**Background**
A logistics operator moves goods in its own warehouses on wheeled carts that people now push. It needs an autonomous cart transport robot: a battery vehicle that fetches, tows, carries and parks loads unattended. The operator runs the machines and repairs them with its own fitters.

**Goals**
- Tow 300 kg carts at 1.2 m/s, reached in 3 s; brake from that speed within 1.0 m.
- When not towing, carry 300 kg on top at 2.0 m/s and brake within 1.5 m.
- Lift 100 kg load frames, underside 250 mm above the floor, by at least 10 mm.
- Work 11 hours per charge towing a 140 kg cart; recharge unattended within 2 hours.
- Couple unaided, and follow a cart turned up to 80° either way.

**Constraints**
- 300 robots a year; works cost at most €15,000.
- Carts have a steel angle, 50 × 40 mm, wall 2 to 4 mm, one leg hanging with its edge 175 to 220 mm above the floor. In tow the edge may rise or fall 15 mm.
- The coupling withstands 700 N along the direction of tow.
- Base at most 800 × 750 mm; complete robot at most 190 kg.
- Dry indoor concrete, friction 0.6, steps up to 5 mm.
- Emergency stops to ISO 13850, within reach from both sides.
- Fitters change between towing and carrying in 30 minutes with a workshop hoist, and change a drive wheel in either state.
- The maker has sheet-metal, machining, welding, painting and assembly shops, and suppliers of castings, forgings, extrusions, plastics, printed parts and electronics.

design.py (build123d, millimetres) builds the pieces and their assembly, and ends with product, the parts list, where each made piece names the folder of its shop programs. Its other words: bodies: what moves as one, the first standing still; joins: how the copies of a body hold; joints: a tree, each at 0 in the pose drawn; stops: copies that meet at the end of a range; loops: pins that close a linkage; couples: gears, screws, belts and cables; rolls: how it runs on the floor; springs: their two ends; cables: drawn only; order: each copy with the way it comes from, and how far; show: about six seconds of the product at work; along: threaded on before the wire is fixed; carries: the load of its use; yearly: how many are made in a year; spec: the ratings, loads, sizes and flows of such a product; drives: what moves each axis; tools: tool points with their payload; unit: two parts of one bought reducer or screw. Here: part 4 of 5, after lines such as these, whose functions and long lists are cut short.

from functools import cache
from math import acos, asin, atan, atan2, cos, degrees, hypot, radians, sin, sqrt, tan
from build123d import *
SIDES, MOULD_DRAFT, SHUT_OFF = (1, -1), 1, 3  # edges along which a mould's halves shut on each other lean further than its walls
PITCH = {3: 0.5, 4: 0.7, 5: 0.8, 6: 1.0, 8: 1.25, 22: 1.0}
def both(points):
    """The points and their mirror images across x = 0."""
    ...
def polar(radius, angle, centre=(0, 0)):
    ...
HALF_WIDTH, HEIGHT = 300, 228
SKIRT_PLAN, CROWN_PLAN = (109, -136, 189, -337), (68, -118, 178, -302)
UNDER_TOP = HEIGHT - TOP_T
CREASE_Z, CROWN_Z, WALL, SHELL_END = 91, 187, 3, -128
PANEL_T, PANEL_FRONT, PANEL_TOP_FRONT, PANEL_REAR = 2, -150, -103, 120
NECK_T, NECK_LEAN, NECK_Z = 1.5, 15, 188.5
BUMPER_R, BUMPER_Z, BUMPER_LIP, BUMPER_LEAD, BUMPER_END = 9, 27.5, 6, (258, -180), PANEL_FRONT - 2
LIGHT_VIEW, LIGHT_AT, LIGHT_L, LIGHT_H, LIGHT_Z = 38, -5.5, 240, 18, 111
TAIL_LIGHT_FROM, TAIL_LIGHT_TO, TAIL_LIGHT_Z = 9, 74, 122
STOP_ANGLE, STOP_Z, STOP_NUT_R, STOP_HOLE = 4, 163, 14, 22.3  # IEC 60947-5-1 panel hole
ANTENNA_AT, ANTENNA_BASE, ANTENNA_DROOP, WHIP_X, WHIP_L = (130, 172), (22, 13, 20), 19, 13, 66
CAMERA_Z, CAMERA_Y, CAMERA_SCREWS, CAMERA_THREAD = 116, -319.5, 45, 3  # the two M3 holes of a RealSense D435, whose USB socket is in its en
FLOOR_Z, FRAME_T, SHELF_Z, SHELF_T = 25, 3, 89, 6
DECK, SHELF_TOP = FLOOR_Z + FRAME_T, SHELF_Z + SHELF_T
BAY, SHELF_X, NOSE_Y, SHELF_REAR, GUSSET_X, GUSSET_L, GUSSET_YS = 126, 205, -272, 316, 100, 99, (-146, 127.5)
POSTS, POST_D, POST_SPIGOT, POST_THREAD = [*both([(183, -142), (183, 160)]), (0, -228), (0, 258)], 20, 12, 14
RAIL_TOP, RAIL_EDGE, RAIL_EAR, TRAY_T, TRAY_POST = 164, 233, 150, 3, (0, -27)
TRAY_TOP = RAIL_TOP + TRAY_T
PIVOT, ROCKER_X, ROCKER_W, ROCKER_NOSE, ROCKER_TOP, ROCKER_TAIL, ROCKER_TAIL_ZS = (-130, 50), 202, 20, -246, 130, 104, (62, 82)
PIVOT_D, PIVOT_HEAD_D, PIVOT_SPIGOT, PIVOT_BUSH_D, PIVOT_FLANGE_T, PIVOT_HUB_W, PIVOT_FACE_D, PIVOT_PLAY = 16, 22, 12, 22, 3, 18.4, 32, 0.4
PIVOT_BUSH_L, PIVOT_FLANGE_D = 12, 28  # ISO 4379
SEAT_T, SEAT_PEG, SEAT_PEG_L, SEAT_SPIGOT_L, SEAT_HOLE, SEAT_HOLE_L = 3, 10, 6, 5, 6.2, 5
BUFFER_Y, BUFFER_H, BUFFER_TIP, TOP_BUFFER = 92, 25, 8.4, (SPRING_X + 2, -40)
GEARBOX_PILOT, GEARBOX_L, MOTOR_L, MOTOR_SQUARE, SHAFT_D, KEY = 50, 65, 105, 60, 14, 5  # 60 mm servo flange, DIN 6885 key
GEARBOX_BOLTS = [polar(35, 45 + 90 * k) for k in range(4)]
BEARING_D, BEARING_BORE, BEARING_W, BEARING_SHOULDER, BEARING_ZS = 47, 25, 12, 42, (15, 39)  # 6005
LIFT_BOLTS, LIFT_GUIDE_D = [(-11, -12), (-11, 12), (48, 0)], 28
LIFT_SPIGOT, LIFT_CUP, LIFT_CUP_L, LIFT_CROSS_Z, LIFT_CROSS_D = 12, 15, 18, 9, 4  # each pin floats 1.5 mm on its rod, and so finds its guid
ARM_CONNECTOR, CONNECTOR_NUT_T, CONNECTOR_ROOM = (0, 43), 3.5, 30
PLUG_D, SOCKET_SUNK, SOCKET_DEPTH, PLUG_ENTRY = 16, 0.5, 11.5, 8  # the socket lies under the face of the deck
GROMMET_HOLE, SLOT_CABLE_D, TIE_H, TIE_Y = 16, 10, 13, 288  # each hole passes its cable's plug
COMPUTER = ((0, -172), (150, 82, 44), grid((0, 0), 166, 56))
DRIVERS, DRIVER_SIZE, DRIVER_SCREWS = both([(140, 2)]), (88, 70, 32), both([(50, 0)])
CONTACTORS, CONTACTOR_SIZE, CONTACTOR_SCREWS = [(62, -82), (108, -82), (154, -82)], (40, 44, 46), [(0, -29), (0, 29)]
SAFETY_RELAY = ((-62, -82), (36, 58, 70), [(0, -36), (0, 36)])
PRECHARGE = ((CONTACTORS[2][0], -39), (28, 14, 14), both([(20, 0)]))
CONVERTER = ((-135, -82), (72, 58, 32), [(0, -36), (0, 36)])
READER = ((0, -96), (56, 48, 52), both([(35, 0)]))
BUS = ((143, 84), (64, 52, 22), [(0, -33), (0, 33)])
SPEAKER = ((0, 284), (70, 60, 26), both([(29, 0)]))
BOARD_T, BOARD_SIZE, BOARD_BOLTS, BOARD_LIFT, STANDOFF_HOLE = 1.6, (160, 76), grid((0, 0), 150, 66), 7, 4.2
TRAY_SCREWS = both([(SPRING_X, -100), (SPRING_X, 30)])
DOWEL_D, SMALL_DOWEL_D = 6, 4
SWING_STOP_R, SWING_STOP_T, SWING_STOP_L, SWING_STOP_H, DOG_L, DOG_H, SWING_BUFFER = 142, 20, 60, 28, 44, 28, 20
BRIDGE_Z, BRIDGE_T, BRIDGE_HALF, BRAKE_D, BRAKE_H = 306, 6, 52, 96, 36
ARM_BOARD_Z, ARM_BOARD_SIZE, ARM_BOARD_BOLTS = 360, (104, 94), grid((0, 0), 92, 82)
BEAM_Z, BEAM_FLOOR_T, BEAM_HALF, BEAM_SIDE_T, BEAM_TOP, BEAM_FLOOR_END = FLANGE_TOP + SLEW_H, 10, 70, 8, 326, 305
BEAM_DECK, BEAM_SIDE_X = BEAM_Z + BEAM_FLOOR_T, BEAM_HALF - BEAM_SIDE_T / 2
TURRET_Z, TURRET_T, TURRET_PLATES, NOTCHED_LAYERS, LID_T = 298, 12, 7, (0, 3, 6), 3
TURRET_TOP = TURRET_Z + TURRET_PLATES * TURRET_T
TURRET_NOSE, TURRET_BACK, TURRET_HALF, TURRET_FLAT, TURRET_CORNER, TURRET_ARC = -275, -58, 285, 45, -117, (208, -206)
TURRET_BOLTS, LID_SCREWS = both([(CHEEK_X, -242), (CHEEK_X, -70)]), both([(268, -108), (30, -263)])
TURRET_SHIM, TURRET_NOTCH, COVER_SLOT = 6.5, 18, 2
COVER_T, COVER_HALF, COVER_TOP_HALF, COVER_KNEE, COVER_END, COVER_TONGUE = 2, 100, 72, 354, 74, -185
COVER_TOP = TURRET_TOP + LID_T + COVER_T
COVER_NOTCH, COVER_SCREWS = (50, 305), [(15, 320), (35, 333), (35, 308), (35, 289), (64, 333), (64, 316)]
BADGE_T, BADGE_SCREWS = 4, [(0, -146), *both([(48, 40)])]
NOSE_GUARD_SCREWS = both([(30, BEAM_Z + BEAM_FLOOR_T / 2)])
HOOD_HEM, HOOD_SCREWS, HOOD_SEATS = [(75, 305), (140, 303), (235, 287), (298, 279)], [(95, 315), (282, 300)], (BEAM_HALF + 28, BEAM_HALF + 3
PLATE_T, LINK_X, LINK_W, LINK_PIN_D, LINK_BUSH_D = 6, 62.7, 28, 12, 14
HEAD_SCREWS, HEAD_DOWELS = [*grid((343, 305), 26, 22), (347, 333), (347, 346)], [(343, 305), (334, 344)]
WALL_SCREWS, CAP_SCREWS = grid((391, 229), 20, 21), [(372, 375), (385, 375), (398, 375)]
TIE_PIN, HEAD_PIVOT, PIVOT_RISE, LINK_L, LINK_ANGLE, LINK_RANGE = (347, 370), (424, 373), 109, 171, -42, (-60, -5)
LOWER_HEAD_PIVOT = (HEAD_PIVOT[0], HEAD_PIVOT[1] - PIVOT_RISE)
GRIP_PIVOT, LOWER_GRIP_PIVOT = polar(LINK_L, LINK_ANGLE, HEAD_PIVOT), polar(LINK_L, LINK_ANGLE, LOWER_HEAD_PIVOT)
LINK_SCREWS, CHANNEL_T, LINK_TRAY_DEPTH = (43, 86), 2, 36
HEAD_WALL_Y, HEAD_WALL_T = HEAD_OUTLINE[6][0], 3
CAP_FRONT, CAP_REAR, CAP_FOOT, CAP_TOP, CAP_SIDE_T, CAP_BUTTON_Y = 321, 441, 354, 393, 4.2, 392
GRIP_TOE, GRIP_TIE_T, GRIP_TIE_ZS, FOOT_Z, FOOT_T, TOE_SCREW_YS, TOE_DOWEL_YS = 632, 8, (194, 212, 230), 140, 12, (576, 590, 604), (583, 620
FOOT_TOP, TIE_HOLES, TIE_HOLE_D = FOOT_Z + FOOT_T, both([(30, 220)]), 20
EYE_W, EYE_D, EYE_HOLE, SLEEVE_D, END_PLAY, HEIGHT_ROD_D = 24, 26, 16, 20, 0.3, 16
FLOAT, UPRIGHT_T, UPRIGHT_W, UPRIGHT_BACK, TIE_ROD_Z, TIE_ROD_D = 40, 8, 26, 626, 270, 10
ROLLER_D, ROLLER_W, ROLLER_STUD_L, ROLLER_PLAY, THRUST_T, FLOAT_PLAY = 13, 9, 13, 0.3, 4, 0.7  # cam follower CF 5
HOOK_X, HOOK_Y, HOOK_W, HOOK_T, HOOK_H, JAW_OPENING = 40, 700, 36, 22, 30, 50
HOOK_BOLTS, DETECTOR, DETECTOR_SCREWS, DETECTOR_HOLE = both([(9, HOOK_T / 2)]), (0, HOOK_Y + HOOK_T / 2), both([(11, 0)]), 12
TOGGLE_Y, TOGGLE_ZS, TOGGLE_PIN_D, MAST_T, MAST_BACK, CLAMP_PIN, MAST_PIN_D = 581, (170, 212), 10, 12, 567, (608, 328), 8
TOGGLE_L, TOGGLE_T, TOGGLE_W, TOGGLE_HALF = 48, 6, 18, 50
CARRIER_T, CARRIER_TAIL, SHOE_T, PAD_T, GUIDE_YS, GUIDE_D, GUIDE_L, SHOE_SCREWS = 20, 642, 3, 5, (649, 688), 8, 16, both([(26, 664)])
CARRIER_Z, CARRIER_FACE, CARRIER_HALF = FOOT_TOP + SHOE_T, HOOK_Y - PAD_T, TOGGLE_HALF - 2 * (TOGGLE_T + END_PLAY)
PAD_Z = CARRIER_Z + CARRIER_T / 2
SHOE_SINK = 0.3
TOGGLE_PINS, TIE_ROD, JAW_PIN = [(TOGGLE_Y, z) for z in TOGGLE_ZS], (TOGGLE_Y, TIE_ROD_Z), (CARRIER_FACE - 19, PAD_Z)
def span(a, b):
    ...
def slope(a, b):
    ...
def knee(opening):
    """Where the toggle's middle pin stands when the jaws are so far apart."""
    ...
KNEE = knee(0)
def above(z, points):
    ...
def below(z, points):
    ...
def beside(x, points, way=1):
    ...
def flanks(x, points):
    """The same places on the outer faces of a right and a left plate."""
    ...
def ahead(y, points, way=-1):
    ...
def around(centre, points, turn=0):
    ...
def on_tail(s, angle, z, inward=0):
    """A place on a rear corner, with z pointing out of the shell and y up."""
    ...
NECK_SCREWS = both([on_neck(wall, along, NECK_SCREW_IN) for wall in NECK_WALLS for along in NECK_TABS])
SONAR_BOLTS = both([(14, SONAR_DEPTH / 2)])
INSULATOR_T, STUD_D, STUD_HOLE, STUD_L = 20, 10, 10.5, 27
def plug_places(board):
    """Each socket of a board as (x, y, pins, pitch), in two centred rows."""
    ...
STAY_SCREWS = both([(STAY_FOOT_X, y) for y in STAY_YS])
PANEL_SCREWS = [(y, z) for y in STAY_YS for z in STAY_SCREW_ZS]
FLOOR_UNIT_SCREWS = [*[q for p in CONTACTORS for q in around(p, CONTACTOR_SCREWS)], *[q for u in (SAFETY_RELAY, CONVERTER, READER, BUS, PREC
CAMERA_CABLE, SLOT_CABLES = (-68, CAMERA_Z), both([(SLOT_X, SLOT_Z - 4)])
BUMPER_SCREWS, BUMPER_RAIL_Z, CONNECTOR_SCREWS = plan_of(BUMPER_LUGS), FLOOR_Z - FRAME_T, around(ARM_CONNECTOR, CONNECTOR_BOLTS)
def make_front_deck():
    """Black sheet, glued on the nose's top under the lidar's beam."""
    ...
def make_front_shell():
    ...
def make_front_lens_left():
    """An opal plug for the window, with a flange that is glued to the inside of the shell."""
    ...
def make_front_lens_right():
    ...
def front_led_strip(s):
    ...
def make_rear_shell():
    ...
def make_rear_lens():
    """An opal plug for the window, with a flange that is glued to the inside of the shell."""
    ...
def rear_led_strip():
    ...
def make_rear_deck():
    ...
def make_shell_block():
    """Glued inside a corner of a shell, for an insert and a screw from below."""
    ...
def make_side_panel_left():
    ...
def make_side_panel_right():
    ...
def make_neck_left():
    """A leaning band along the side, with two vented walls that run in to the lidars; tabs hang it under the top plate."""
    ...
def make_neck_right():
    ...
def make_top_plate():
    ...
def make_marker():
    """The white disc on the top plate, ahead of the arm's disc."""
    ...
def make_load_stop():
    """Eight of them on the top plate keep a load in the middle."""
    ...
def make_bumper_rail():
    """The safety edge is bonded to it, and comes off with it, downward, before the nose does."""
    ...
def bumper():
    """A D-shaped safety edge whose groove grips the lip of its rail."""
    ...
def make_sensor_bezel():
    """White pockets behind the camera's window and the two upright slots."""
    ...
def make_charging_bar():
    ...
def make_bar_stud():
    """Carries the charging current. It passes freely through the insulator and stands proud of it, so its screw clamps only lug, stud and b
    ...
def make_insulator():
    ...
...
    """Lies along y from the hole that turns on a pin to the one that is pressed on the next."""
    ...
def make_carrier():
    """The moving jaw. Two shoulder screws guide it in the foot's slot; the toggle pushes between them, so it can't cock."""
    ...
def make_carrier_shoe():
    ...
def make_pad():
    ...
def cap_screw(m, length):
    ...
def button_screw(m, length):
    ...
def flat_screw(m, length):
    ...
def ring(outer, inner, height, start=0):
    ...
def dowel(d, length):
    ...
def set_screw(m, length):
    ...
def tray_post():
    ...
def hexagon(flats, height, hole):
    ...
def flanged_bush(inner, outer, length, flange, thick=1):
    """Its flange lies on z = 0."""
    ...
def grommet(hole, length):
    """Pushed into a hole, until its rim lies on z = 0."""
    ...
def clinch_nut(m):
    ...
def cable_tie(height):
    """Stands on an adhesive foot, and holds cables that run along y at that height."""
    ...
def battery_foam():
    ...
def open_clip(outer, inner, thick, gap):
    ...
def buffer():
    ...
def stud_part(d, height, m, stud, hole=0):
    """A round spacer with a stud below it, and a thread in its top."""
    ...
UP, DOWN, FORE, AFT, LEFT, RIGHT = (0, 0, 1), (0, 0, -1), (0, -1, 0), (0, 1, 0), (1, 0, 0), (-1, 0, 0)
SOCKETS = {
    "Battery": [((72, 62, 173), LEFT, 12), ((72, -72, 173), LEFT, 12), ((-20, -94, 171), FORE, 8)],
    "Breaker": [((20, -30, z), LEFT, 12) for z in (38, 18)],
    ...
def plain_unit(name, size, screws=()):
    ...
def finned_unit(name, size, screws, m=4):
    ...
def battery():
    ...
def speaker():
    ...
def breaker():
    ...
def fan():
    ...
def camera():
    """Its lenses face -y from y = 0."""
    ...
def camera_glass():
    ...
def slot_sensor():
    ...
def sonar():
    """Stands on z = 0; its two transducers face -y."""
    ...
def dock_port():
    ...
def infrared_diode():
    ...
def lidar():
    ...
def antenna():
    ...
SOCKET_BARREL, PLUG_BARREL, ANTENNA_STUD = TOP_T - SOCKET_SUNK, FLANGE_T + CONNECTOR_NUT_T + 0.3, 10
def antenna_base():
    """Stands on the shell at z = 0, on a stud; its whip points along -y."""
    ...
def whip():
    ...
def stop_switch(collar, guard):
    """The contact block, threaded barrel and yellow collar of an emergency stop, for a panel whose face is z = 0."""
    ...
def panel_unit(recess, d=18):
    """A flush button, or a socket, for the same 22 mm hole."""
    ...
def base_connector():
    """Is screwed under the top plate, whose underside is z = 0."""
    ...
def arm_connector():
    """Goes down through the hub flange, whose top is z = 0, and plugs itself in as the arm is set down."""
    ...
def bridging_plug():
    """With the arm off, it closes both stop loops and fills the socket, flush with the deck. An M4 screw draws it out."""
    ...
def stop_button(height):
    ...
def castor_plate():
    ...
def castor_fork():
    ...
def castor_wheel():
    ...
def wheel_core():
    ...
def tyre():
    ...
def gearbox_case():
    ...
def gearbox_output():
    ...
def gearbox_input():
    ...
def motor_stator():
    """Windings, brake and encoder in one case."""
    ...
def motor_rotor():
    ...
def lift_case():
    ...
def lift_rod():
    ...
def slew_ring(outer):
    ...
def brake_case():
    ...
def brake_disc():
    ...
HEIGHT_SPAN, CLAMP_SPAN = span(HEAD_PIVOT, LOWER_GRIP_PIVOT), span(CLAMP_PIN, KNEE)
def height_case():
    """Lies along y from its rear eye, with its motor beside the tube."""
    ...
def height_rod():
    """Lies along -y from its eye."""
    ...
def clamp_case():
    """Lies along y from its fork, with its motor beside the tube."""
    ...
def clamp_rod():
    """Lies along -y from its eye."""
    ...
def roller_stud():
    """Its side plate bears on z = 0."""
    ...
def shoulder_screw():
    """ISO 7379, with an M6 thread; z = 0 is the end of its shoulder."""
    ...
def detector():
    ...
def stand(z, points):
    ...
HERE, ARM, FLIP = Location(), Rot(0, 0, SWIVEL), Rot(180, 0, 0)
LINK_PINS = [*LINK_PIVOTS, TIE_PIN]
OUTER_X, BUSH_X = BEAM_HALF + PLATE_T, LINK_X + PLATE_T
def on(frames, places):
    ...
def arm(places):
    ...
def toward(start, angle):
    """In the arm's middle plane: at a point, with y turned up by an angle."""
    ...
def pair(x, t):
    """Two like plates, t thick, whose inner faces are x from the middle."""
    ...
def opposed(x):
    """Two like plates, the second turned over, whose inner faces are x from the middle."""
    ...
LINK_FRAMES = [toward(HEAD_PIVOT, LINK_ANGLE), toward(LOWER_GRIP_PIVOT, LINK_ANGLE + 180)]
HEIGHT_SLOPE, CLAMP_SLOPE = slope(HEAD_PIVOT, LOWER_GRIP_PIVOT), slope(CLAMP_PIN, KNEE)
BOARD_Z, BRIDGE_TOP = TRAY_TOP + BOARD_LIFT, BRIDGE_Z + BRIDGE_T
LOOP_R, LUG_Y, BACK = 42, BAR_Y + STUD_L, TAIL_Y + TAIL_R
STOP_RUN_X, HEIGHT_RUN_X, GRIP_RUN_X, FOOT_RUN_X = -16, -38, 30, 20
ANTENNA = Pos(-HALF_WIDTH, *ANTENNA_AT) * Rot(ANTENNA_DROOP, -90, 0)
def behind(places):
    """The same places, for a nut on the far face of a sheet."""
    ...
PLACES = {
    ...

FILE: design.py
    "Turret shim": arm(stand(TURRET_Z - TURRET_SHIM, TURRET_BOLTS)), "Turret lid": arm([Pos(0, 0, TURRET_TOP)]), "Lid screw": arm(above(TURRET_TOP + LID_T, LID_SCREWS)),
    "Nose guard": [ARM], "Guard screw": arm(ahead(TURRET_NOSE - PLATE_T, NOSE_GUARD_SCREWS)),
    "Hub cover": [ARM], "Cover screw": arm(flanks(COVER_HALF, COVER_SCREWS)),
    "Badge plate": [ARM], "Badge screw": arm(above(COVER_TOP + BADGE_T, BADGE_SCREWS)),
    "Hood": [ARM], "Hood spacer": arm(flanks(BEAM_HALF, HOOD_SCREWS[:1])), "Hood screw": arm([q for x, p in zip(HOOD_SEATS, HOOD_SCREWS) for q in flanks(x, [p])]),
    # head, links and gripper
    "Head plate": arm(pair(BEAM_HALF, PLATE_T)), "Head screw": arm(flanks(OUTER_X, HEAD_SCREWS)), "Head dowel": arm(flanks(BEAM_HALF - BEAM_SIDE_T, HEAD_DOWELS)),
    "Head wall": [ARM], "Wall screw": arm(flanks(OUTER_X, WALL_SCREWS)),
    "Head cap": [ARM], "Cap insert": arm(flanks(BEAM_HALF - 0.6, CAP_SCREWS)), "Cap screw": arm(flanks(OUTER_X, CAP_SCREWS)),
    "Arm stop switch": arm([Pos(0, CAP_BUTTON_Y, CAP_TOP)]), "Arm stop button": arm([Pos(0, CAP_BUTTON_Y, CAP_TOP)]),
    "Link": on(LINK_FRAMES, opposed(LINK_X)), "Link bush": on(LINK_FRAMES, flanks(BUSH_X, [(0, 0), (LINK_L, 0)])),
    "Link cover": LINK_FRAMES[:1], "Link tray": LINK_FRAMES[1:], "Link screw": on(LINK_FRAMES, flanks(BUSH_X, [(y, 0) for y in LINK_SCREWS])),
    "Link pin": arm(beside(0, LINK_PINS)), "Link washer": arm(flanks(OUTER_X, LINK_PINS)), "Link pin screw": arm(flanks(OUTER_X + 1.6, LINK_PINS)),
    "Link sleeve": arm(flanks(EYE_W / 2, [HEAD_PIVOT]) + flanks(EYE_W / 2, [LOWER_GRIP_PIVOT])),
    "Height case": [toward(HEAD_PIVOT, HEIGHT_SLOPE)], "Height rod": [toward(LOWER_GRIP_PIVOT, HEIGHT_SLOPE)],
    "Gripper plate": arm(pair(BEAM_HALF, PLATE_T)), "Gripper tie": [ARM], "Tie screw": arm(flanks(OUTER_X, GRIP_TIE_SCREWS)),
    "Upright": arm(pair(UPRIGHT_X, UPRIGHT_T)), "Upright screw": arm(flanks(OUTER_X, TOE_SCREWS)), "Upright dowel": arm(flanks(UPRIGHT_X, TOE_DOWELS)),
    "Tie rod": arm(beside(0, [TIE_ROD])), "Tie rod washer": arm(flanks(BEAM_HALF, [TIE_ROD])), "Tie rod screw": arm(flanks(BEAM_HALF + 1.2, [TIE_ROD])),
    "Gripper foot": [ARM], "Clamp cheek": arm(pair(FOOT_HALF, PLATE_T)), "Foot screw": arm(flanks(FOOT_HALF + PLATE_T, FOOT_SCREWS)),
    "Foot dowel": arm(flanks(FOOT_HALF - 10, FOOT_DOWELS)), "Hook": arm(stand(FOOT_TOP, HOOKS)), "Hook screw": arm(below(FOOT_Z, HOOK_SCREWS)),
    "Detector": arm([Pos(*DETECTOR, FOOT_TOP)]), "Detector screw": arm(above(FOOT_TOP + 10, around(DETECTOR, DETECTOR_SCREWS))),
    "Toggle pin": arm(beside(0, TOGGLE_PINS)), "Toggle washer": arm(flanks(FOOT_HALF + PLATE_T, TOGGLE_PINS)),
    "Roller stud": arm(flanks(ROLLER_X, TOGGLE_PINS)), "Roller": arm(flanks(ROLLER_X, TOGGLE_PINS)),
    "Clamp mast": [ARM], "Mast pin": arm(beside(-EYE_W / 2, [CLAMP_PIN])), "Mast screw": arm(ahead(TOGGLE_Y - TOGGLE_PIN_D / 2 + 0.025 - 8, [(0, TOGGLE_ZS[1])])),
    "Toggle link": on([toward(TOGGLE_PINS[0], slope(TOGGLE_PINS[0], KNEE))], opposed(TOGGLE_HALF - TOGGLE_T)) + on([toward(KNEE, slope(KNEE, JAW_PIN))], opposed(CARRIER_HALF + END_PLAY)),
    "Yoke pin": arm(beside(-TOGGLE_HALF, [KNEE, JAW_PIN])),
    "Carrier": [ARM], "Carrier shoe": [ARM], "Shoe screw": arm(below(FOOT_TOP + SHOE_SINK, SHOE_SCREWS)),
    "Shoulder screw": arm(below(CARRIER_Z, GUIDES)), "Slide washer": arm(above(CARRIER_Z - GUIDE_L, GUIDES)),
    "Pad": arm([Pos(x, CARRIER_FACE, PAD_Z) for x, _ in HOOKS]),
    "Clamp case": [toward(CLAMP_PIN, CLAMP_SLOPE)], "Clamp rod": [toward(KNEE, CLAMP_SLOPE)],
    # self-clinching nuts
    "Floor nut": below(FLOOR_Z, FLOOR_UNIT_SCREWS) + above(DECK, BUMPER_SCREWS), "Tray nut": below(RAIL_TOP - FRAME_T, TRAY_SCREWS), "Neck nut": below(UNDER_TOP - NECK_T, NECK_SCREWS),
    "Stay nut": above(DECK + FRAME_T, STAY_SCREWS), "Panel nut": behind(flanks(HALF_WIDTH - PANEL_T - FRAME_T, PANEL_SCREWS)),
    "Badge nut": arm(below(TURRET_TOP, BADGE_SCREWS[:1]) + below(COVER_TOP - COVER_T, BADGE_SCREWS[1:])), "Wall nut": arm(behind(flanks(BEAM_HALF - HEAD_WALL_T, WALL_SCREWS))),
    "Link nut": on(LINK_FRAMES, behind(flanks(LINK_X - CHANNEL_T, [(y, 0) for y in LINK_SCREWS]))),
    # ties at the ends of the loops that flex, and grommets where cables pass through metal
    "Cable tie": arm([Pos(HEIGHT_RUN_X, TIE_Y, BEAM_DECK), *behind([Pos(LOOP_R, 36, BRIDGE_Z), Pos(STOP_RUN_X, TIE_Y, BEAM_TOP), Pos(GRIP_RUN_X, TIE_Y, BEAM_TOP), Pos(FOOT_RUN_X, TOGGLE_Y, FOOT_Z)])]),
    "Small grommet": ahead(NOSE_Y, [CAMERA_CABLE], 1) + above(DECK, [BUMPER_LEAD]),
    "Tie grommet": arm(ahead(GRIP_PIVOT[0] - GRIP_TIE_T / 2, TIE_HOLES[:1])),
}


def placed(name, shape):
    return [place * shape for place in PLACES[name]]


if __name__ == "__main__":
    assembly = Compound(children=[
        *placed("Floor plate", make_floor_plate()),  # Floor plate
        *placed("Front shelf", make_front_shelf()),  # Front shelf
        *placed("Rear shelf", make_rear_shelf()),  # Rear shelf
        *placed("Nose plate", make_nose_plate()),  # Nose plate
        *placed("Gusset", make_gusset()),  # Gusset
        *placed("Rail", make_rail()),  # Rail
        *placed("Post", make_post()),  # Post
        *placed("Lidar bridge", make_lidar_bridge()),  # Lidar bridge
        *placed("Battery stop", make_battery_stop()),  # Battery stop
        *placed("Panel tab", make_panel_tab()),  # Panel tab
        *placed("Castor plate", castor_plate()),  # Castor plate
        *placed("Castor fork", castor_fork()),  # Castor fork
        *placed("Castor wheel", castor_wheel()),  # Castor wheel
        *placed("Castor screw", cap_screw(6, 10)),  # Castor screw
        *placed("Rocker", make_rocker()),  # Rocker
        *placed("Castor bracket", make_castor_bracket()),  # Castor bracket
        *placed("Bracket screw", cap_screw(8, 20)),  # Bracket screw
        *placed("Bearing housing", make_bearing_housing()),  # Bearing housing
        *placed("Pivot bush", flanged_bush(PIVOT_D, PIVOT_BUSH_D, PIVOT_BUSH_L - PIVOT_FLANGE_T, PIVOT_FLANGE_D, PIVOT_FLANGE_T)),  # Pivot bush
        *placed("Wheel bearing outer", ring(BEARING_D, 32.1, BEARING_W)),  # Wheel bearing outer
        *placed("Wheel bearing inner", ring(32, BEARING_BORE, BEARING_W)),  # Wheel bearing inner
        *placed("Bearing spacer", make_bearing_spacer()),  # Bearing spacer
        *placed("Axle", make_axle()),  # Axle
        *placed("Axle circlip", open_clip(31, 23.9, 1.2, 3)),  # Axle circlip
        *placed("Gearbox case", gearbox_case()),  # Gearbox case
        *placed("Gearbox output", gearbox_output()),  # Gearbox output
        *placed("Gearbox input", gearbox_input()),  # Gearbox input

        *placed("Motor stator", motor_stator()),  # Motor stator
        *placed("Motor rotor", motor_rotor()),  # Motor rotor
        *placed("Wheel core", wheel_core()),  # Wheel core
        *placed("Tyre", tyre()),  # Tyre
        *placed("Gearbox screw", cap_screw(5, 35)),  # Gearbox screw
        *placed("Motor screw", cap_screw(4, 16)),  # Motor screw
        *placed("Wheel screw", cap_screw(6, 18)),  # Wheel screw
        *placed("Pivot block", make_pivot_block()),  # Pivot block
        *placed("Pivot pin", make_pivot_pin()),  # Pivot pin
        *placed("Pivot washer", ring(18, 6.4, 1.6)),  # Pivot washer
        *placed("Pivot screw", cap_screw(6, 16)),  # Pivot screw
        *placed("Spring", make_spring()),  # Spring
        *placed("Spring seat", make_spring_seat()),  # Spring seat
        *placed("Spring screw", cap_screw(6, 25)),  # Spring screw
        *placed("Spring nut", clinch_nut(6)),  # Spring nut
        *placed("Buffer", buffer()),  # Buffer
        *placed("Lift case", lift_case()),  # Lift case
        *placed("Lift rod", lift_rod()),  # Lift rod
        *placed("Lift screw", button_screw(5, 10)),  # Lift screw
        *placed("Lift pin", make_lift_pin()),  # Lift pin
        *placed("Cross pin", dowel(LIFT_CROSS_D, 18)),  # Cross pin
        *placed("Lift guide", make_lift_guide()),  # Lift guide
        *placed("Battery", battery()),  # Battery
        *placed("Battery strap", make_battery_strap()),  # Battery strap
        *placed("Battery foam", battery_foam()),  # Battery foam
        *placed("Strap screw", button_screw(5, 8)),  # Strap screw
        *placed("Contactor", plain_unit("Contactor", CONTACTOR_SIZE, CONTACTOR_SCREWS)),  # Contactor
        *placed("Precharge resistor", plain_unit("Precharge resistor", *PRECHARGE[1:])),  # Precharge resistor
        *placed("Safety relay", plain_unit("Safety relay", *SAFETY_RELAY[1:])),  # Safety relay
        *placed("Converter", finned_unit("Converter", *CONVERTER[1:])),  # Converter
        *placed("Reader", plain_unit("Reader", *READER[1:])),  # Reader
        *placed("Bus", plain_unit("Bus", *BUS[1:])),  # Bus
        *placed("Speaker", speaker()),  # Speaker
        *placed("Floor unit screw", button_screw(4, 10)),  # Floor unit screw
        *placed("Speaker screw", button_screw(4, 8)),  # Speaker screw
        *placed("Computer", finned_unit("Computer", *COMPUTER[1:])),  # Computer
        *placed("Breaker", breaker()),  # Breaker
        *placed("Fan", fan()),  # Fan
        *placed("Shelf unit screw", button_screw(4, 10)),  # Shelf unit screw
        *placed("Tray", make_tray()),  # Tray
        *placed("Tray screw", button_screw(5, 8)),  # Tray screw
        *placed("Tray post", tray_post()),  # Tray post
        *placed("Tray post screw", button_screw(6, 12)),  # Tray post screw
        *placed("Driver", finned_unit("Driver", DRIVER_SIZE, DRIVER_SCREWS, 3)),  # Driver
        *placed("Driver screw", button_screw(3, 8)),  # Driver screw
        *placed("Standoff", ring(STANDOFF_HOLE, 3, 10)),  # Standoff
        *placed("Control board", make_control_board()),  # Control board
        *placed("Power board", make_power_board()),  # Power board
        *placed("Board screw", button_screw(3, 6)),  # Board screw
        *placed("Lidar", lidar()),  # Lidar
        *placed("Lidar screw", button_screw(3, 8)),  # Lidar screw
        *placed("Sonar", sonar()),  # Sonar
        *placed("Sonar screw", button_screw(4, 8)),  # Sonar screw
        *placed("Dock port", dock_port()),  # Dock port
        *placed("Sensor bezel", make_sensor_bezel()),  # Sensor bezel
        *placed("Camera", camera()),  # Camera
        *placed("Camera glass", camera_glass()),  # Camera glass
        *placed("Camera screw", cap_screw(3, 25)),  # Camera screw
        *placed("Slot sensor", slot_sensor()),  # Slot sensor
        *placed("Slot screw", cap_screw(3, 10)),  # Slot screw
        *placed("Insulator", make_insulator()),  # Insulator
        *placed("Insulator screw", button_screw(5, 12)),  # Insulator screw
        *placed("Charging bar", make_charging_bar()),  # Charging bar
        *placed("Bar screw", cap_screw(4, 25)),  # Bar screw
        *placed("Bar washer", ring(9, 4.3, 0.8)),  # Bar washer
        *placed("Bar stud", make_bar_stud()),  # Bar stud
        *placed("Bar lug", ring(11, 4.3, 1)),  # Bar lug
        *placed("Bar probe", ring(11, 4.3, 1)),  # Bar probe
        *placed("Lug washer", ring(9, 4.3, 1)),  # Lug washer
        *placed("Lug screw", cap_screw(4, 35)),  # Lug screw
        *placed("Infrared diode", infrared_diode()),  # Infrared diode
        *placed("Front shell", make_front_shell()),  # Front shell
        *placed("Front deck", make_front_deck()),  # Front deck
        *placed("Front lens left", make_front_lens_left()),  # Front lens left
        *placed("Front lens right", make_front_lens_right()),  # Front lens right
        *placed("Front light left", front_led_strip(1)),  # Front light left
        *placed("Front light right", front_led_strip(-1)),  # Front light right
        *placed("Shell block", make_shell_block()),  # Shell block
        *placed("Block insert", ring(5, 4, 8, -8)),  # Block insert
        *placed("Shell screw", button_screw(4, 10)),  # Shell screw
        *placed("Rear shell", make_rear_shell()),  # Rear shell
        *placed("Rear deck", make_rear_deck()),  # Rear deck
        *placed("Rear lens", make_rear_lens()),  # Rear lens
        *placed("Rear light", rear_led_strip()),  # Rear light
        *placed("Antenna", antenna()),  # Antenna
        *placed("Antenna base", antenna_base()),  # Antenna base
        *placed("Antenna nut", hexagon(10, 5.2, 6)),  # Antenna nut
        *placed("Whip", whip()),  # Whip
        *placed("Stop switch", stop_switch(40, 11)),  # Stop switch
        *placed("Stop button", stop_button(22)),  # Stop button
        *placed("Stop nut", ring(2 * STOP_NUT_R, 22, 6, -6)),  # Stop nut
        *placed("Reset button", panel_unit(0.5)),  # Reset button
        *placed("Release button", panel_unit(0.5)),  # Release button
        *placed("Charging socket", panel_unit(12)),  # Charging socket
        *placed("Parking socket", panel_unit(SOCKET_DEPTH, PLUG_D)),  # Parking socket
        *placed("Bridging plug", bridging_plug()),  # Bridging plug
        *placed("Button nut", ring(2 * STOP_NUT_R, 22, 6, -6)),  # Button nut
        *placed("Bumper", bumper()),  # Bumper
        *placed("Bumper rail", make_bumper_rail()),  # Bumper rail
        *placed("Bumper screw", button_screw(4, 10)),  # Bumper screw
        *placed("Side panel left", make_side_panel_left()),  # Side panel left
        *placed("Side panel right", make_side_panel_right()),  # Side panel right
        *placed("Panel stay", make_panel_stay()),  # Panel stay
        *placed("Stay screw", button_screw(5, 8)),  # Stay screw
        *placed("Panel screw", button_screw(4, 8)),  # Panel screw
        *placed("Top plate", make_top_plate()),  # Top plate
        *placed("Neck left", make_neck_left()),  # Neck left
        *placed("Neck right", make_neck_right()),  # Neck right
        *placed("Marker", make_marker()),  # Marker
        *placed("Load stop", make_load_stop()),  # Load stop
        *placed("Load stop screw", flat_screw(6, 16)),  # Load stop screw
        *placed("Neck screw", flat_screw(3, 10)),  # Neck screw
        *placed("Top screw", flat_screw(6, 16)),  # Top screw
        *placed("Base connector", base_connector()),  # Base connector
        *placed("Connector screw", flat_screw(3, 10)),  # Connector screw
        *placed("Arm connector", arm_connector()),  # Arm connector
        *placed("Connector nut", ring(2 * STOP_NUT_R, 22, CONNECTOR_NUT_T)),  # Connector nut
        *placed("Arm disc", make_arm_disc()),  # Arm disc
        *placed("Disc screw", flat_screw(6, 14)),  # Disc screw
        *placed("Hub dowel", make_hub_dowel()),  # Hub dowel
        *placed("Hub flange", make_hub_flange()),  # Hub flange
        *placed("Flange screw", cap_screw(6, 14)),  # Flange screw
        *placed("Slew outer", slew_ring(True)),  # Slew outer
        *placed("Slew inner", slew_ring(False)),  # Slew inner
        *placed("Outer ring screw", flat_screw(6, 20)),  # Outer ring screw
        *placed("Inner ring screw", cap_screw(6, 20)),  # Inner ring screw
        *placed("Brake post", make_brake_post()),  # Brake post
        *placed("Brake post screw", flat_screw(5, 16)),  # Brake post screw
        *placed("Magnet", ring(6, 0, 3)),  # Magnet
        *placed("Swing stop", make_swing_stop()),  # Swing stop
        *placed("Swing stop screw", flat_screw(8, 25)),  # Swing stop screw
        *placed("Swing buffer", stud_part(SWING_STOP_T, SWING_BUFFER, 6, 12)),  # Swing buffer
        *placed("Stop dog", make_stop_dog()),  # Stop dog
        *placed("Dog screw", flat_screw(8, 25)),  # Dog screw
        *placed("Brake bridge", make_brake_bridge()),  # Brake bridge
        *placed("Bridge screw", cap_screw(4, 14)),  # Bridge screw
        *placed("Brake", brake_case()),  # Brake
        *placed("Brake disc", brake_disc()),  # Brake disc
        *placed("Brake screw", cap_screw(5, 45)),  # Brake screw
        *placed("Board spacer", stud_part(5.5, ARM_BOARD_Z - BRIDGE_TOP, 3, 6, 7)),  # Board spacer
        *placed("Arm board", make_arm_board()),  # Arm board
        *placed("Arm board screw", button_screw(3, 6)),  # Arm board screw
        *placed("Beam floor", make_beam_floor()),  # Beam floor
        *placed("Beam side", make_beam_side()),  # Beam side
        *placed("Beam screw", flat_screw(4, 16)),  # Beam screw
        *placed("Beam top", make_beam_top()),  # Beam top
        *placed("Beam top screw", button_screw(4, 10)),  # Beam top screw
        *placed("Cheek", make_cheek()),  # Cheek
        *placed("Cheek screw", flat_screw(5, 20)),  # Cheek screw
        *placed("Turret plate", make_turret_plate()),  # Turret plate
        *placed("Notched plate", make_notched_plate()),  # Notched plate
        *placed("Pack bolt", cap_screw(8, 70)),  # Pack bolt
        *placed("Pack nut", hexagon(13, 6.8, 8)),  # Pack nut
        *placed("Turret bolt", flat_screw(8, 110)),  # Turret bolt
        *placed("Turret shim", ring(14, 8.1, TURRET_SHIM)),  # Turret shim
        *placed("Turret lid", make_turret_lid()),  # Turret lid
        *placed("Lid screw", flat_screw(3, 8)),  # Lid screw
        *placed("Nose guard", make_nose_guard()),  # Nose guard
        *placed("Guard screw", button_screw(5, 14)),  # Guard screw
        *placed("Hub cover", make_hub_cover()),  # Hub cover
        *placed("Cover screw", button_screw(4, 10)),  # Cover screw
        *placed("Badge plate", make_badge_plate()),  # Badge plate
        *placed("Badge screw", button_screw(4, 12)),  # Badge screw
        *placed("Hood", make_hood()),  # Hood
        *placed("Hood spacer", stud_part(7, HOOD_SEATS[0] - WALL - BEAM_HALF, 4, 7, 9)),  # Hood spacer
        *placed("Hood screw", button_screw(4, 10)),  # Hood screw
        *placed("Head plate", make_head_plate()),  # Head plate
        *placed("Head screw", button_screw(5, 14)),  # Head screw
        *placed("Head dowel", dowel(DOWEL_D, 14)),  # Head dowel
        *placed("Head wall", make_head_wall()),  # Head wall
        *placed("Wall screw", button_screw(4, 12)),  # Wall screw
        *placed("Head cap", make_head_cap()),  # Head cap
        *placed("Cap insert", ring(4, 3, 4, -4)),  # Cap insert
        *placed("Cap screw", button_screw(3, 10)),  # Cap screw
        *placed("Arm stop switch", stop_switch(28, 4)),  # Arm stop switch
        *placed("Arm stop button", stop_button(14)),  # Arm stop button
        *placed("Link", make_link()),  # Link
        *placed("Link bush", flanged_bush(LINK_PIN_D, LINK_BUSH_D, PLATE_T, 20)),  # Link bush
        *placed("Link cover", make_link_cover()),  # Link cover
        *placed("Link tray", make_link_tray()),  # Link tray
        *placed("Link screw", button_screw(5, 12)),  # Link screw
        *placed("Link pin", make_link_pin()),  # Link pin
        *placed("Link washer", ring(18, 6.4, 1.6)),  # Link washer
        *placed("Link pin screw", button_screw(6, 12)),  # Link pin screw
        *placed("Link sleeve", make_link_sleeve()),  # Link sleeve
        *placed("Height case", height_case()),  # Height case
        *placed("Height rod", height_rod()),  # Height rod
        *placed("Gripper plate", make_gripper_plate()),  # Gripper plate
        *placed("Gripper tie", make_gripper_tie()),  # Gripper tie
        *placed("Tie screw", button_screw(4, 12)),  # Tie screw
        *placed("Upright", make_upright()),  # Upright
        *placed("Upright screw", button_screw(5, 14)),  # Upright screw
        *placed("Upright dowel", dowel(SMALL_DOWEL_D, 14)),  # Upright dowel
        *placed("Tie rod", make_tie_rod()),  # Tie rod
        *placed("Tie rod washer", ring(15, 5.3, 1.2)),  # Tie rod washer
        *placed("Tie rod screw", button_screw(5, 20)),  # Tie rod screw
        *placed("Gripper foot", make_gripper_foot()),  # Gripper foot
        *placed("Clamp cheek", make_clamp_cheek()),  # Clamp cheek
        *placed("Foot screw", button_screw(5, 16)),  # Foot screw
        *placed("Foot dowel", dowel(SMALL_DOWEL_D, 16)),  # Foot dowel
        *placed("Hook", make_hook()),  # Hook
        *placed("Hook screw", cap_screw(8, 25)),  # Hook screw
        *placed("Detector", detector()),  # Detector
        *placed("Detector screw", button_screw(3, 16)),  # Detector screw
        *placed("Toggle pin", make_toggle_pin()),  # Toggle pin
        *placed("Toggle washer", ring(20, TOGGLE_PIN_D + 0.1, THRUST_T)),  # Toggle washer
        *placed("Roller stud", roller_stud()),  # Roller stud
        *placed("Roller", ring(ROLLER_D, 8.05, ROLLER_W - 0.1, 0.55)),  # Roller
        *placed("Toggle link", make_toggle_link()),  # Toggle link
        *placed("Clamp mast", make_clamp_mast()),  # Clamp mast
        *placed("Mast pin", dowel(MAST_PIN_D, EYE_W)),  # Mast pin
        *placed("Mast screw", set_screw(5, 8)),  # Mast screw
        *placed("Yoke pin", dowel(TOGGLE_PIN_D, 2 * TOGGLE_HALF)),  # Yoke pin
        *placed("Shoulder screw", shoulder_screw()),  # Shoulder screw
        *placed("Slide washer", ring(15, GUIDE_D + 0.2, 0.5)),  # Slide washer
        *placed("Carrier", make_carrier()),  # Carrier
        *placed("Carrier shoe", make_carrier_shoe()),  # Carrier shoe
        *placed("Shoe screw", flat_screw(4, 10)),  # Shoe screw
        *placed("Pad", make_pad()),  # Pad
        *placed("Clamp case", clamp_case()),  # Clamp case
        *placed("Clamp rod", clamp_rod()),  # Clamp rod
        *placed("Floor nut", clinch_nut(4)),  # Floor nut
        *placed("Tray nut", clinch_nut(5)),  # Tray nut
        *placed("Neck nut", clinch_nut(3)),  # Neck nut
        *placed("Stay nut", clinch_nut(5)),  # Stay nut
        *placed("Panel nut", clinch_nut(4)),  # Panel nut
        *placed("Badge nut", clinch_nut(4)),  # Badge nut
        *placed("Wall nut", clinch_nut(4)),  # Wall nut
        *placed("Link nut", clinch_nut(5)),  # Link nut
        *placed("Cable tie", cable_tie(TIE_H)),  # Cable tie
        *placed("Small grommet", grommet(GROMMET_HOLE, FRAME_T + 1)),  # Small grommet
        *placed("Tie grommet", grommet(TIE_HOLE_D, GRIP_TIE_T)),  # Tie grommet
    ])


def copies(name, *numbers):
    """The names of all copies of a piece, or of those with these numbers."""
    return [f"{name}-{k}" for k in numbers or range(1, len(PLACES[name]) + 1)]


def every(*names):
    return [copy for name in names for copy in copies(name)]


def share(k, parts, *names):
    """The copies of these pieces that belong to the k-th of several like groups."""
    return [copy for name in names for copy in copies(name)[k * len(PLACES[name]) // parts:(k + 1) * len(PLACES[name]) // parts]]


def place_of(copy):
    name, _, number = copy.rpartition("-")
    return PLACES[name][int(number) - 1]


def xyz(vector):
    return [round(v, 8) for v in vector]


def spot(frame, point):
    return xyz((frame * Pos(*point)).position)


def heading(frame, way):
    return xyz((frame * Pos(*way)).position - frame.position)


def made(name, material, finish):
    return {"folder": name.lower().replace(" ", "_"), "material": material, "finish": finish}


def bought(name, finish=None, grams=None, **more):
    return {"bought": name, **({"finish": finish, "grams": grams} if finish else {}), **more}


def female(places, m, depth):
    return [{"male": False, "d": m, "pitch": PITCH[m], "from": xyz(p.position), "to": spot(p, (0, 0, -depth))} for p in places]


def male(m, start, stop):
    return [{"male": True, "d": m, "pitch": PITCH[m], "from": [0, 0, start], "to": [0, 0, stop]}]


def join(how, firsts, seconds):
    """Each of the first copies to one second copy, or to its share of them."""
    return [[a, seconds[k * len(seconds) // len(firsts)], how] for k, a in enumerate(firsts)]


def put(names, way=UP, travel=60):
    return [{"put": names if isinstance(names, list) else [names], "from": list(way), "travel": travel}]


def along_axes(names, travel=30, sign=1):
    """Screws, bushes and pins go in along their own axes; those that point the same way, in one step."""
    ways = {}
    for copy in every(names) if isinstance(names, str) else names:
        ways.setdefault(tuple(v + 0.0 for v in heading(place_of(copy), (0, 0, sign))), []).append(copy)
    return [step for way, group in ways.items() for step in put(group, way, travel)]


def one_by_one(names, way=UP, travel=60):
    return [step for name in names for step in put(name, way, travel)]


def group(name, first, *steps):
    return [{"group": name, "steps": [{"put": [first]}, *[s for some in steps for s in some]]}]


CASTOR = "swivel castor 65 mm, 150 kg, polyurethane tread"
GEARBOX = "planetary gearbox 60 mm, 12:1, sealed, keyed shaft 14"
MOTOR = "servo motor 24 V 400 W 3000 rpm, 1.27 N m, with spring-applied brake and 17-bit encoder"
WHEEL = "drive wheel 168 x 45, polyurethane on an aluminium core"
LIFTER = "linear actuator 24 V 30 W, 500 N, stroke 40, self-locking, with pulse feedback and end switches"
HEIGHT_DRIVE = "linear actuator 24 V 40 W, 1000 N, stroke 62, self-locking to 2500 N, with potentiometer, end switches and hand crank square"
CLAMP_DRIVE = "linear actuator 24 V 30 W, 1000 N, stroke 42, 0.25 A idle and 1.5 A loaded, self-locking to 2500 N, with potentiometer, end switches and hand crank square"
ROLLER = "sealed cam follower CF 5, 13 x 9, stud M5"
SLEW = "sealed crossed-roller bearing 120 x 200 x 24 with tapped rings"
BRAKE = "spring-applied brake 24 V 20 W, 32 N m holding"
CAMERA = "depth camera 90 x 25 x 25, USB 5 V 3 W"
STOP = "emergency stop switch 22 mm, two NC contacts, 24 V 3 A"
LOW_STOP = "low emergency stop switch 22 mm, two NC contacts, 24 V 3 A"

ACROSS, ALONG = heading(ARM, LEFT), heading(ARM, AFT)
BACK_ACROSS, BACK_ALONG = heading(ARM, RIGHT), heading(ARM, FORE)
HANDS = ("left", "right")
HOOKS_LOW, HOOKS_UP = -33, 50  # from where they are drawn
CLAMP_TRAVEL = round(span(CLAMP_PIN, knee(JAW_OPENING)) - CLAMP_SPAN, 1)


def height_stroke(angle):
    return round(span(HEAD_PIVOT, polar(LINK_L, angle, LOWER_HEAD_PIVOT)) - HEIGHT_SPAN, 1)


def swing_until(face_z, corner):
    """How far a rocker swings until its level edge at that height meets the rim of a buffer."""
    return round(slope(PIVOT, corner) - degrees(asin((face_z - PIVOT[1]) / span(PIVOT, corner))), 1)


HEIGHT_TRAVEL = sorted(height_stroke(angle) for angle in LINK_RANGE)
ROCKER_RANGE = [swing_until(ROCKER_TAIL_ZS[0], (BUFFER_Y + BUFFER_TIP, DECK + BUFFER_H)), swing_until(ROCKER_TOP, (TOP_BUFFER[1] + BUFFER_TIP, RAIL_TOP - FRAME_T - BUFFER_H))]


def hinge(name, parent, child, at, axis, **more):
    return {"name": name, "type": "hinge", "on": parent, "moves": child, "at": list(at), "axis": list(axis), **more}


def slide(name, parent, child, at, axis, **more):
    return {**hinge(name, parent, child, at, axis, **more), "type": "slide"}


def arm_hinge(name, parent, child, point, **more):
    return hinge(name, parent, child, spot(ARM, (0, *point)), ACROSS, **more)


def arm_loop(first, second, point):
    return {"between": [first, second], "at": spot(ARM, (0, *point)), "axis": ACROSS}


def hitch(rise, lifted=0):
    """The hooks stand so far above their drawn place, and the cart holds the clamp so far up its slots."""
    return {"gripper height": height_stroke(degrees(asin(sin(radians(LINK_ANGLE)) + (rise - lifted) / LINK_L))), "gripper float": lifted}


def pin_set(*numbers):
    """Link pins with the washers and screws at their ends."""
    ends = [n + k * len(LINK_PINS) for n in numbers for k in (0, 1)]
    return copies("Link pin", *numbers) + copies("Link washer", *ends) + copies("Link pin screw", *ends)


def fit_pins(*numbers):
    parts = pin_set(*numbers)
    n = len(numbers)
    return put(parts[:n], ACROSS, 170) + along_axes(parts[n:3 * n], 10) + along_axes(parts[3 * n:])


def drive_steps(k):
    """One rocker slides in from the front and is pinned; its bearings go in from outside, its geared motor from inside, and its spring goes in free.
    The axle is pressed into the outer bearing while a sleeve can still back that one's inner ring; the second bearing is pressed on after it, against the spacer."""
    out, inward = ((SIDES[k] * s, 0, 0) for s in SIDES)
    mine = lambda *names: share(k, 2, *names)
    bearings, spacers = [list(b) for b in zip(mine("Wheel bearing outer"), mine("Wheel bearing inner"))], mine("Bearing spacer")
    over_spigot, behind_rail = [[0, 0, SEAT_SPIGOT_L + 1], [SIDES[k] * 60, 0, 0]], [[-SIDES[k] * 25, 0, 0], [0, 30, 0], [0, 0, 180]]
    return [
        *group(f"rocker {k}", mine("Rocker")[0], along_axes(mine("Pivot bush")), put(mine("Castor bracket"), DOWN), along_axes(mine("Bracket screw")), put(copies("Spring seat", k + 1), UP, 20)),
        *put(f"@rocker {k}", FORE, 400), *put(mine("Pivot pin"), out, 65), *[{"put": mine(name), "path": behind_rail} for name in ("Pivot washer", "Pivot screw")],
        *group(f"bearings {k}", mine("Bearing housing")[0], put(bearings[1], inward), put(mine("Axle"), out, 70), put(spacers[1], inward),
               put(bearings[0], inward), put(mine("Axle circlip"), inward, 20), put(spacers[0], inward, 20)),
        *put(f"@bearings {k}", out, 100),
        {"group": f"geared motor {k}", "steps": [{"put": mine("Gearbox case", "Gearbox output", "Gearbox input")}, *put(mine("Motor stator", "Motor rotor"), inward, 40), *along_axes(mine("Motor screw"))]},
        {"put": [f"@geared motor {k}"], "path": [[-SIDES[k] * 56, 0, 0], [0, 0, 150]]}, *along_axes(mine("Gearbox screw"), 50),
        {"put": mine("Spring"), "path": over_spigot}, {"put": copies("Spring seat", k + 3), "path": over_spigot}, *along_axes(mine("Spring screw")),
        *put(mine("Wheel core", "Tyre"), out, 90), *along_axes(mine("Wheel screw"))]


def turret_steps():
    """The five middle layers of the counterweight are bolted up first."""
    layers = ["Turret plate-2", "Notched plate-2", "Turret plate-3", "Turret plate-4"]
    return [*group("pack", "Turret plate-1", one_by_one(layers), along_axes("Pack bolt", 80), put(every("Pack nut"), DOWN, 15)),
            *put(every("Turret shim"), UP, 20), *one_by_one(["Notched plate-1", "@pack", "Notched plate-3"], UP, 100), *along_axes("Turret bolt", 110)]


BEND = 3.6  # a cable's bend radius, in diameters
RED, BLACK, ORANGE, GREY = (f"{colour} rubber" for colour in ("red", "black", "orange", "dark grey"))
FRONT_LEADS, TAIL_LEADS = both([(200, -276.5, LIGHT_Z)]), [xyz(on_tail(s, 70, TAIL_LIGHT_Z, WALL + 5).position) for s in SIDES]
LUG_LEAD, PLUG_AXIS = 6.2, 2.5
MOTOR_LOOP_Y, COIL_ANGLES = 84, range(220, 561, 85)
INFRARED_LEADS, ANTENNA_LEADS = [spot(p, (0, 0, -INSULATOR_T - 3)) for p in PLACES["Infrared diode"]], [spot(PLACES["Antenna"][0], (0, 0, -1.5)), spot(ANTENNA, (0, 0, -ANTENNA_STUD))]
BUMPER_BEND, CAMERA_BEND = (*BUMPER_LEAD, BUMPER_RAIL_Z - 1.7), (CAMERA_CABLE[0], CAMERA_Y + SOCKETS["Camera"][0][0][1], CAMERA_Z)
BUMPER_BACK = SKIRT_PLAN[0] + sqrt(SKIRT_PLAN[2] ** 2 - (BUMPER_LEAD[1] - SKIRT_PLAN[1]) ** 2)
X, Y, Z = range(3)


def socket(copy, k=0):
    """The mouth of one of a unit's sockets."""
    name = copy.rpartition("-")[0]
    return spot(place_of(copy), SOCKETS[{"Motor stator": "Motor", **dict.fromkeys(("Arm stop switch", "Reset button", "Release button", "Charging socket"), "Stop switch")}.get(name, name)][k][0])


def plug(board, name, height=0):
    return spot(PLACES[board][0], (*plug_places(board)[name][:2], BOARD_T + height))


def lug(copy, way):
    """The rim of a ring terminal, on one side."""
    x, y, z = place_of(copy).position
    return x + way * LUG_LEAD, y + 1, z


def in_arm(*route):
    return [item if isinstance(item, str) else spot(ARM, item) for item in route]


def cable(d, finish, *route):
    """Runs straight from point to point, and bends round each corner. A body's name in the route says what carries the points after it."""
    body, marks = "frame", []
    for item in route:
        if isinstance(item, str):
            body = item
        else:
            marks.append((body, Vector(*item)))
    legs = [(b - a).normalized() for (_, a), (_, b) in zip(marks, marks[1:])]
    through = [(*marks[0], legs[0])]
    for (body, corner), before, after in zip(marks[1:], legs, legs[1:]):
        half, r = radians(before.get_angle(after)) / 2, BEND * d
        through += [(body, corner - before * r * tan(half), before), (body, corner + (after - before).normalized() * (r / cos(half) - r), (before + after).normalized()),
                    (body, corner + after * r * tan(half), after)]
    through.append((*marks[-1], legs[-1]))
    return {"d": d, "finish": finish, "through": [[body, xyz(point), xyz(way)] for body, point, way in through]}


def square(start, stop, *legs):
    """A route along the axes. A leg is an axis and where it ends; a leg that is only an axis ends in line with the stop."""
    route = [tuple(start)]
    for leg in legs[:-1]:
        axis, value = leg if isinstance(leg, tuple) else (leg, stop[leg])
        route.append(tuple(value if k == axis else v for k, v in enumerate(route[-1])))
    return [*route, tuple(stop)]


def lead(d, finish, start, stop, *legs):
    return cable(d, finish, *square(start, stop, *legs))


def drive_cables(k):
    """Each runs back from the motor and up to its driver in a loop, which rolls as the rocker swings."""
    s, rocker, motor, driver = SIDES[k], f"{HANDS[k]} rocker", f"Motor stator-{k + 1}", f"Driver-{k + 1}"
    (x, _, top), (x2, _, _), (_, _, z), (x0, _, z2) = socket(driver, 2), socket(driver, 3), socket(motor, 0), socket(motor, 1)
    return [cable(7, ORANGE, rocker, socket(motor, 0), (x, 0, z), (x, MOTOR_LOOP_Y, z), "frame", (x, MOTOR_LOOP_Y, top), socket(driver, 2)),
            cable(5, GREY, rocker, socket(motor, 1), (x0 + s * 12, 0, z2), (x0 + s * 34, 20, z2 + 16), (x2, 20, z2 + 16), (x2, MOTOR_LOOP_Y, z2 + 16), "frame", (x2, MOTOR_LOOP_Y, top), socket(driver, 3))]


def swivel_cable():
    """Climbs in a loose coil of a turn and a half round the brake post, where it tightens and opens as the arm swings."""
    (_, y, low), high, top = socket("Arm connector-1"), BRIDGE_Z - TIE_H, ARM_BOARD_Z + BOARD_T + 3.5
    coil = [(*polar(LOOP_R + 8, angle), low + (high - low) * k / (len(COIL_ANGLES) + 1)) for k, angle in enumerate(COIL_ANGLES, 1)]
    return cable(7, GREY, socket("Arm connector-1"), (-LOOP_R - 5, y, low), *coil[:2], "arm", *coil[2:],
                 *in_arm((LOOP_R, -16, high), (LOOP_R, 96, high), (0, 84, top)), plug("Arm board", "link", 3.5))

def arm_cables():
    """They run along the inside of the beam, and are slack from the ties at its end. The height actuator's makes a bow in the head, and the gripper's two hang in a loop between
    the links: each is 30 mm longer than the gripper needs at the top of its range. Behind the grommet, the clamp's has another bow for the float."""
    run, low, lying = BEAM_TOP - TIE_H, BEAM_DECK + TIE_H, ARM_BOARD_Z + BOARD_T + PLUG_AXIS
    stop, height, clamp, detector = STOP_RUN_X, HEIGHT_RUN_X, GRIP_RUN_X - 1.6, GRIP_RUN_X + 2.1
    (tie_x, tie_z), under, bow = TIE_HOLES[0], FOOT_Z - TIE_H, MAST_BACK - 5
    start = lambda name, height=0: ("arm", plug("Arm board", name, height))
    loop = lambda x: ((x, 432, run), "lower links", (x + 10, 446, 236), "gripper", (x + 10, 492, 198), (x, 522, tie_z))
    return [
        cable(4, GREY, *start("stop"), *in_arm((-11, -39, 381), (stop, 104, 379), (stop, 104, run), (stop, 330, run), (0, CAP_BUTTON_Y, run)), socket("Arm stop switch-1")),
        cable(3, GREY, *start("brake"), *in_arm((1, -39, 378), (-9, 66, 378), (0, 66, 336)), socket("Brake-1")),
        cable(5, BLACK, *start("height", PLUG_AXIS), *in_arm((-26, 76, lying), (height, 76, low), (height, 304, low), (32, 342, low), "height case", (height, 388, 311)), socket("Height case-1")),
        cable(4, BLACK, *start("clamp", PLUG_AXIS), *in_arm((clamp, 110, lying), (clamp, 110, run), *loop(clamp), (clamp, bow, tie_z), (-40, bow, 258), "clamp frame", (tie_x, bow, 296.5)),
              "clamp case", socket("Clamp case-1")),
        cable(3, BLACK, *start("detector"), *in_arm((13, -39, 378), (detector, 118, 376), (detector, 118, run), *loop(detector), (detector, bow + 3, tie_z),
              "clamp frame", (FOOT_RUN_X, bow + 3, under), (FOOT_RUN_X, 684, under), (*DETECTOR, under)), socket("Detector-1"))]


product = {
    "name": "Autonomous cart transport robot with tow arm",
    "yearly": 300,
    "pieces": {
        **{name: made(name, "mild steel S235", "black paint") for name in ("Floor plate", "Front shelf", "Rear shelf", "Nose plate", "Gusset", "Rail", "Pivot block", "Post", "Lidar bridge", "Battery stop", "Panel tab", "Bumper rail")},
        **{name: made(name, "aluminium 6061-T6", "aluminium") for name in ("Rocker", "Bearing housing", "Bearing spacer", "Hub flange", "Swing stop", "Stop dog", "Brake bridge", "Beam floor", "Beam side",
                                                                             "Cheek", "Nose guard", "Head plate", "Gripper tie")},
        **{name: made(name, "steel C45", "blackened steel") for name in ("Axle",)},
        **{name: made(name, "stainless steel 303", "stainless steel") for name in ("Pivot pin", "Lift pin", "Hub dowel", "Tie rod", "Load stop")},
        **{name: made(name, "spring steel", "blackened steel") for name in ("Spring",)},
        **{name: made(name, "acetal (POM)", "white plastic") for name in ("Spring seat", "Insulator")},
        **{name: made(name, "phosphor bronze", "bronze") for name in ("Lift guide",)},
        **{name: made(name, "aluminium 5052-H32", "aluminium") for name in ("Battery strap", "Tray", "Panel stay", "Beam top", "Turret lid", "Hub cover", "Head wall")},
        **{name: made(name, "FR4", "green plastic") for name in ("Control board", "Power board", "Arm board")},
        **{name: made(name, "ABS", "white plastic") for name in ("Sensor bezel", "Front shell", "Shell block", "Rear shell", "Marker")},
        **{name: made(name, "brass C260", "brass") for name in ("Charging bar",)},
        **{name: made(name, "brass C360", "brass") for name in ("Bar stud",)},
        **{name: made(name, "resin", "#8cff1e plastic") for name in ("Front lens left", "Front lens right")},
        **{name: made(name, "ABS", "black plastic") for name in ("Front deck", "Rear deck", "Hood")},
        **{name: made(name, "PETG", "#8cff1e plastic") for name in ("Rear lens",)},
        **{name: made(name, "aluminium 5052-H32", "white paint") for name in ("Side panel left", "Side panel right")},
        **{name: made(name, "mild steel S235", "#1c1c1e paint") for name in ("Top plate",)},
        **{name: made(name, "steel DC01", "black paint") for name in ("Neck left", "Neck right")},
        **{name: made(name, "aluminium 6061-T6", "#3a3a3a paint") for name in ("Arm disc",)},
        **{name: made(name, "aluminium 7075-T6", "aluminium") for name in ("Brake post",)},
        **{name: made(name, "acrylic", "black plastic") for name in ("Badge plate",)},
        **{name: made(name, "ABS", "#f2cf0c plastic") for name in ("Head cap",)},
        **{name: made(name, "stainless steel 304", "stainless steel") for name in ("Link", "Link cover", "Link tray", "Gripper plate", "Upright")},
        **{name: made(name, "alloy steel 42CrMo4", "blackened steel") for name in ("Link pin", "Hook", "Toggle pin")},
        **{name: made(name, "acetal (POM)", "black plastic") for name in ("Link sleeve", "Carrier shoe")},
        **{name: made(name, "mild steel S235", "blackened steel") for name in ("Turret plate", "Notched plate", "Gripper foot", "Clamp cheek", "Clamp mast", "Carrier")},
        **{name: made(name, "mild steel S235", "zinc steel") for name in ("Castor bracket", "Toggle link")},
        **{name: made(name, "rubber NR", "black rubber") for name in ("Pad",)},
        "Castor plate": bought(CASTOR, "zinc steel", 330),
        "Castor fork": bought(CASTOR, "zinc steel", 300),
        "Castor wheel": bought(CASTOR, "dark grey plastic", 170),
        "Castor screw": bought("ISO4762 M6x10"),
        "Bracket screw": bought("ISO4762 M8x20"),
        "Pivot bush": bought("flanged bush ISO 4379 16 x 22 x 12, flange 28 x 3, cast bronze with graphite plugs", "bronze", 24, material="phosphor bronze"),
        "Wheel bearing outer": bought("BEARING 6005"),
        "Wheel bearing inner": bought("BEARING 6005"),
        "Axle circlip": bought("circlip DIN 471 25 x 1.2", "blackened steel", 2, material="spring steel", flexible=True),
        "Gearbox case": bought(GEARBOX, "aluminium", 620, threads=female(above(0, GEARBOX_BOLTS), 5, 12) + female(below(-GEARBOX_L, GEARBOX_BOLTS), 4, 12)),
        "Gearbox output": bought(GEARBOX, "steel", 330),
        "Gearbox input": bought(GEARBOX, "steel", 150),
        "Motor stator": bought(MOTOR, "black paint", 1300),
        "Motor rotor": bought(MOTOR, "steel", 380),
        "Wheel core": bought(WHEEL, "aluminium", 700),
        "Tyre": bought(WHEEL, "dark grey rubber", 320, material="TPU"),
        "Gearbox screw": bought("ISO4762 M5x35"),
        "Motor screw": bought("ISO4762 M4x16"),
        "Wheel screw": bought("ISO4762 M6x18"),
        "Spring screw": bought("ISO4762 M6x25"),
        "Spring nut": bought("CLINCH M6"),
        "Pivot washer": bought("large washer ISO 7093 M6", "stainless steel", 3),
        "Pivot screw": bought("ISO4762 M6x16"),
        "Buffer": bought("FOOT 20x25"),
        "Lift case": bought(LIFTER, "dark grey paint", 850, threads=female(below(0, LIFT_BOLTS), 5, 9)),
        "Lift rod": bought(LIFTER, "stainless steel", 150),
        "Cross pin": bought("ISO2338 4x18"),
        "Lift screw": bought("ISO7380 M5x10"),
        "Battery": bought("LiFePO4 battery 25.6 V 50 Ah with BMS protection, thermistor and CAN", "#27415e plastic", 12500),
        "Battery foam": bought("adhesive foam tape 25 x 6", "black rubber", 4, material="foam"),
        "Strap screw": bought("ISO7380 M5x8"),
        "Contactor": bought("DC contactor 100 A with mirror contact, coil 24 V 2 W", "black plastic", 190),
        "Precharge resistor": bought("aluminium-clad resistor 47 ohm 25 W", "brass", 15),
        "Safety relay": bought("configurable two-channel safety relay 24 V 3 W with latching inputs for stops, safety edge and watchdog, self-restarting inputs for scanner fields, field-select outputs, reset and contactor feedback, and separately timed contacts 6 A", "yellow plastic", 200),
        "Converter": bought("DC-DC converter 24 V to 12 V 100 W", "aluminium", 250),
        "Reader": bought("floor code reader 24 V 3 W, RS-485", "#2d7a46 plastic", 180),
        "Bus": bought("two-pole distribution block 125 A with self-resetting breakers as branch fuses", "grey plastic", 180),
        "Speaker": bought("boxed speaker 8 ohm 3 W", "black plastic", 90, threads=female(below(0, SPEAKER[2]), 4, 8)),
        "Floor unit screw": bought("ISO7380 M4x10"),
        "Speaker screw": bought("ISO7380 M4x8"),
        "Computer": bought("passively cooled Linux computer 12 V 25 W with 802.11 radio", "dark grey paint", 900),
        "Breaker": bought("main switch and circuit breaker (fuse) 32 V DC 60 A", "black plastic", 130),
        "Fan": bought("fan 60 x 25, 24 V 2 W, with guard and foot", "black plastic", 70),
        "Shelf unit screw": bought("ISO7380 M4x10"),
        "Tray screw": bought("ISO7380 M5x8"),
        "Tray post": bought("female-female spacer M6 x 55", "zinc steel", 32, threads=female(above(UNDER_TOP - TRAY_TOP, [(0, 0)]) + below(0, [(0, 0)]), 6, POST_THREAD)),
        "Tray post screw": bought("ISO7380 M6x12"),
        "Driver": bought("servo driver 24 V, 25 A rated, 60 A peak, CAN, logic supply, safe torque off, brake output with hold reduction and release input", "black paint", 330),
        "Driver screw": bought("ISO7380 M3x8"),
        "Standoff": bought("STANDOFF M3x10"),
        "Board screw": bought("ISO7380 M3x6"),
        "Lidar": bought("2D lidar 240 deg, 12 V 4 W, Ethernet, with two protective field outputs and inputs that choose the field set", "black plastic", 130),
        "Lidar screw": bought("ISO7380 M3x8"),
        "Sonar": bought("ultrasonic range sensor 5 V 0.1 W", "black plastic", 25, threads=female(below(0, SONAR_BOLTS), 4, 7)),
        "Sonar screw": bought("ISO7380 M4x8"),
        "Dock port": bought("IrDA transceiver module 5 V 0.1 W", "black plastic", 5),
        "Camera": bought(CAMERA, "aluminium", 68, threads=female(ahead(25, both([(CAMERA_SCREWS / 2, 0)]), 1), 3, CAMERA_THREAD)),
        "Camera glass": bought(CAMERA, "black plastic", 4),
        "Camera screw": bought("ISO4762 M3x25"),
        "Slot sensor": bought("infrared obstacle sensor 5 V 0.2 W", "black plastic", 10, threads=female(ahead(0, [(0, 9)], 1), 3, 6)),
        "Slot screw": bought("ISO4762 M3x10"),
        "Insulator screw": bought("ISO7380 M5x12"),
        "Bar screw": bought("ISO4762 M4x25"),
        "Bar washer": bought("ISO7089 M4"),
        "Lug screw": bought("ISO4762 M4x35"),
        "Lug washer": bought("conical spring washer DIN 6796 M4", "blackened steel", 0.4, material="spring steel"),
        "Bar lug": bought("ring terminal M4 for 6 mm2", "copper", 0.8, material="copper"),
        "Bar probe": bought("ring-lug NTC temperature probe 10 k", "steel", 0.7),
        "Infrared diode": bought("infrared diode 3 mm in an M5 holder, 20 mA", "#401818 plastic", 1, threads=male(5, -INSULATOR_T, 0)),
        "Front light left": bought("flexible addressable RGB LED strip 24 V 3 W with 5 V data, left", "white plastic", 8),
        "Front light right": bought("flexible addressable RGB LED strip 24 V 3 W with 5 V data, right", "white plastic", 8),
        "Block insert": bought("INSERT M4x8"),
        "Shell screw": bought("ISO7380 M4x10"),
        "Rear light": bought("flexible addressable RGB LED strip 24 V 3 W with 5 V data, rear", "white plastic", 8),
        "Antenna": bought("adhesive 2.4 and 5 GHz antenna", "black plastic", 3),
        "Antenna base": bought("angled antenna base for a 6 mm panel hole, with coaxial lead", "white plastic", 14, threads=male(6, 0, -ANTENNA_STUD) + female(ahead(-ANTENNA_BASE[1] / 2, [(0, WHIP_X)]), 6, 7)),
        "Antenna nut": bought("ISO4032 M6"),
        "Whip": bought("stub antenna 2.4 and 5 GHz, 66 long", "black plastic", 8, threads=male(6, 0, -6)),
        "Stop switch": bought(STOP, "yellow plastic", 35, threads=male(22, 0, -12)),
        "Stop button": bought(STOP, "#c0181e plastic", 8),
        "Stop nut": bought("panel nut M22 x 1", "black plastic", 2, threads=female([HERE], 22, 6)),
        "Reset button": bought("reset button 22 mm, one NO contact, 24 V 3 A", "blue plastic", 25, threads=male(22, 0, -12)),
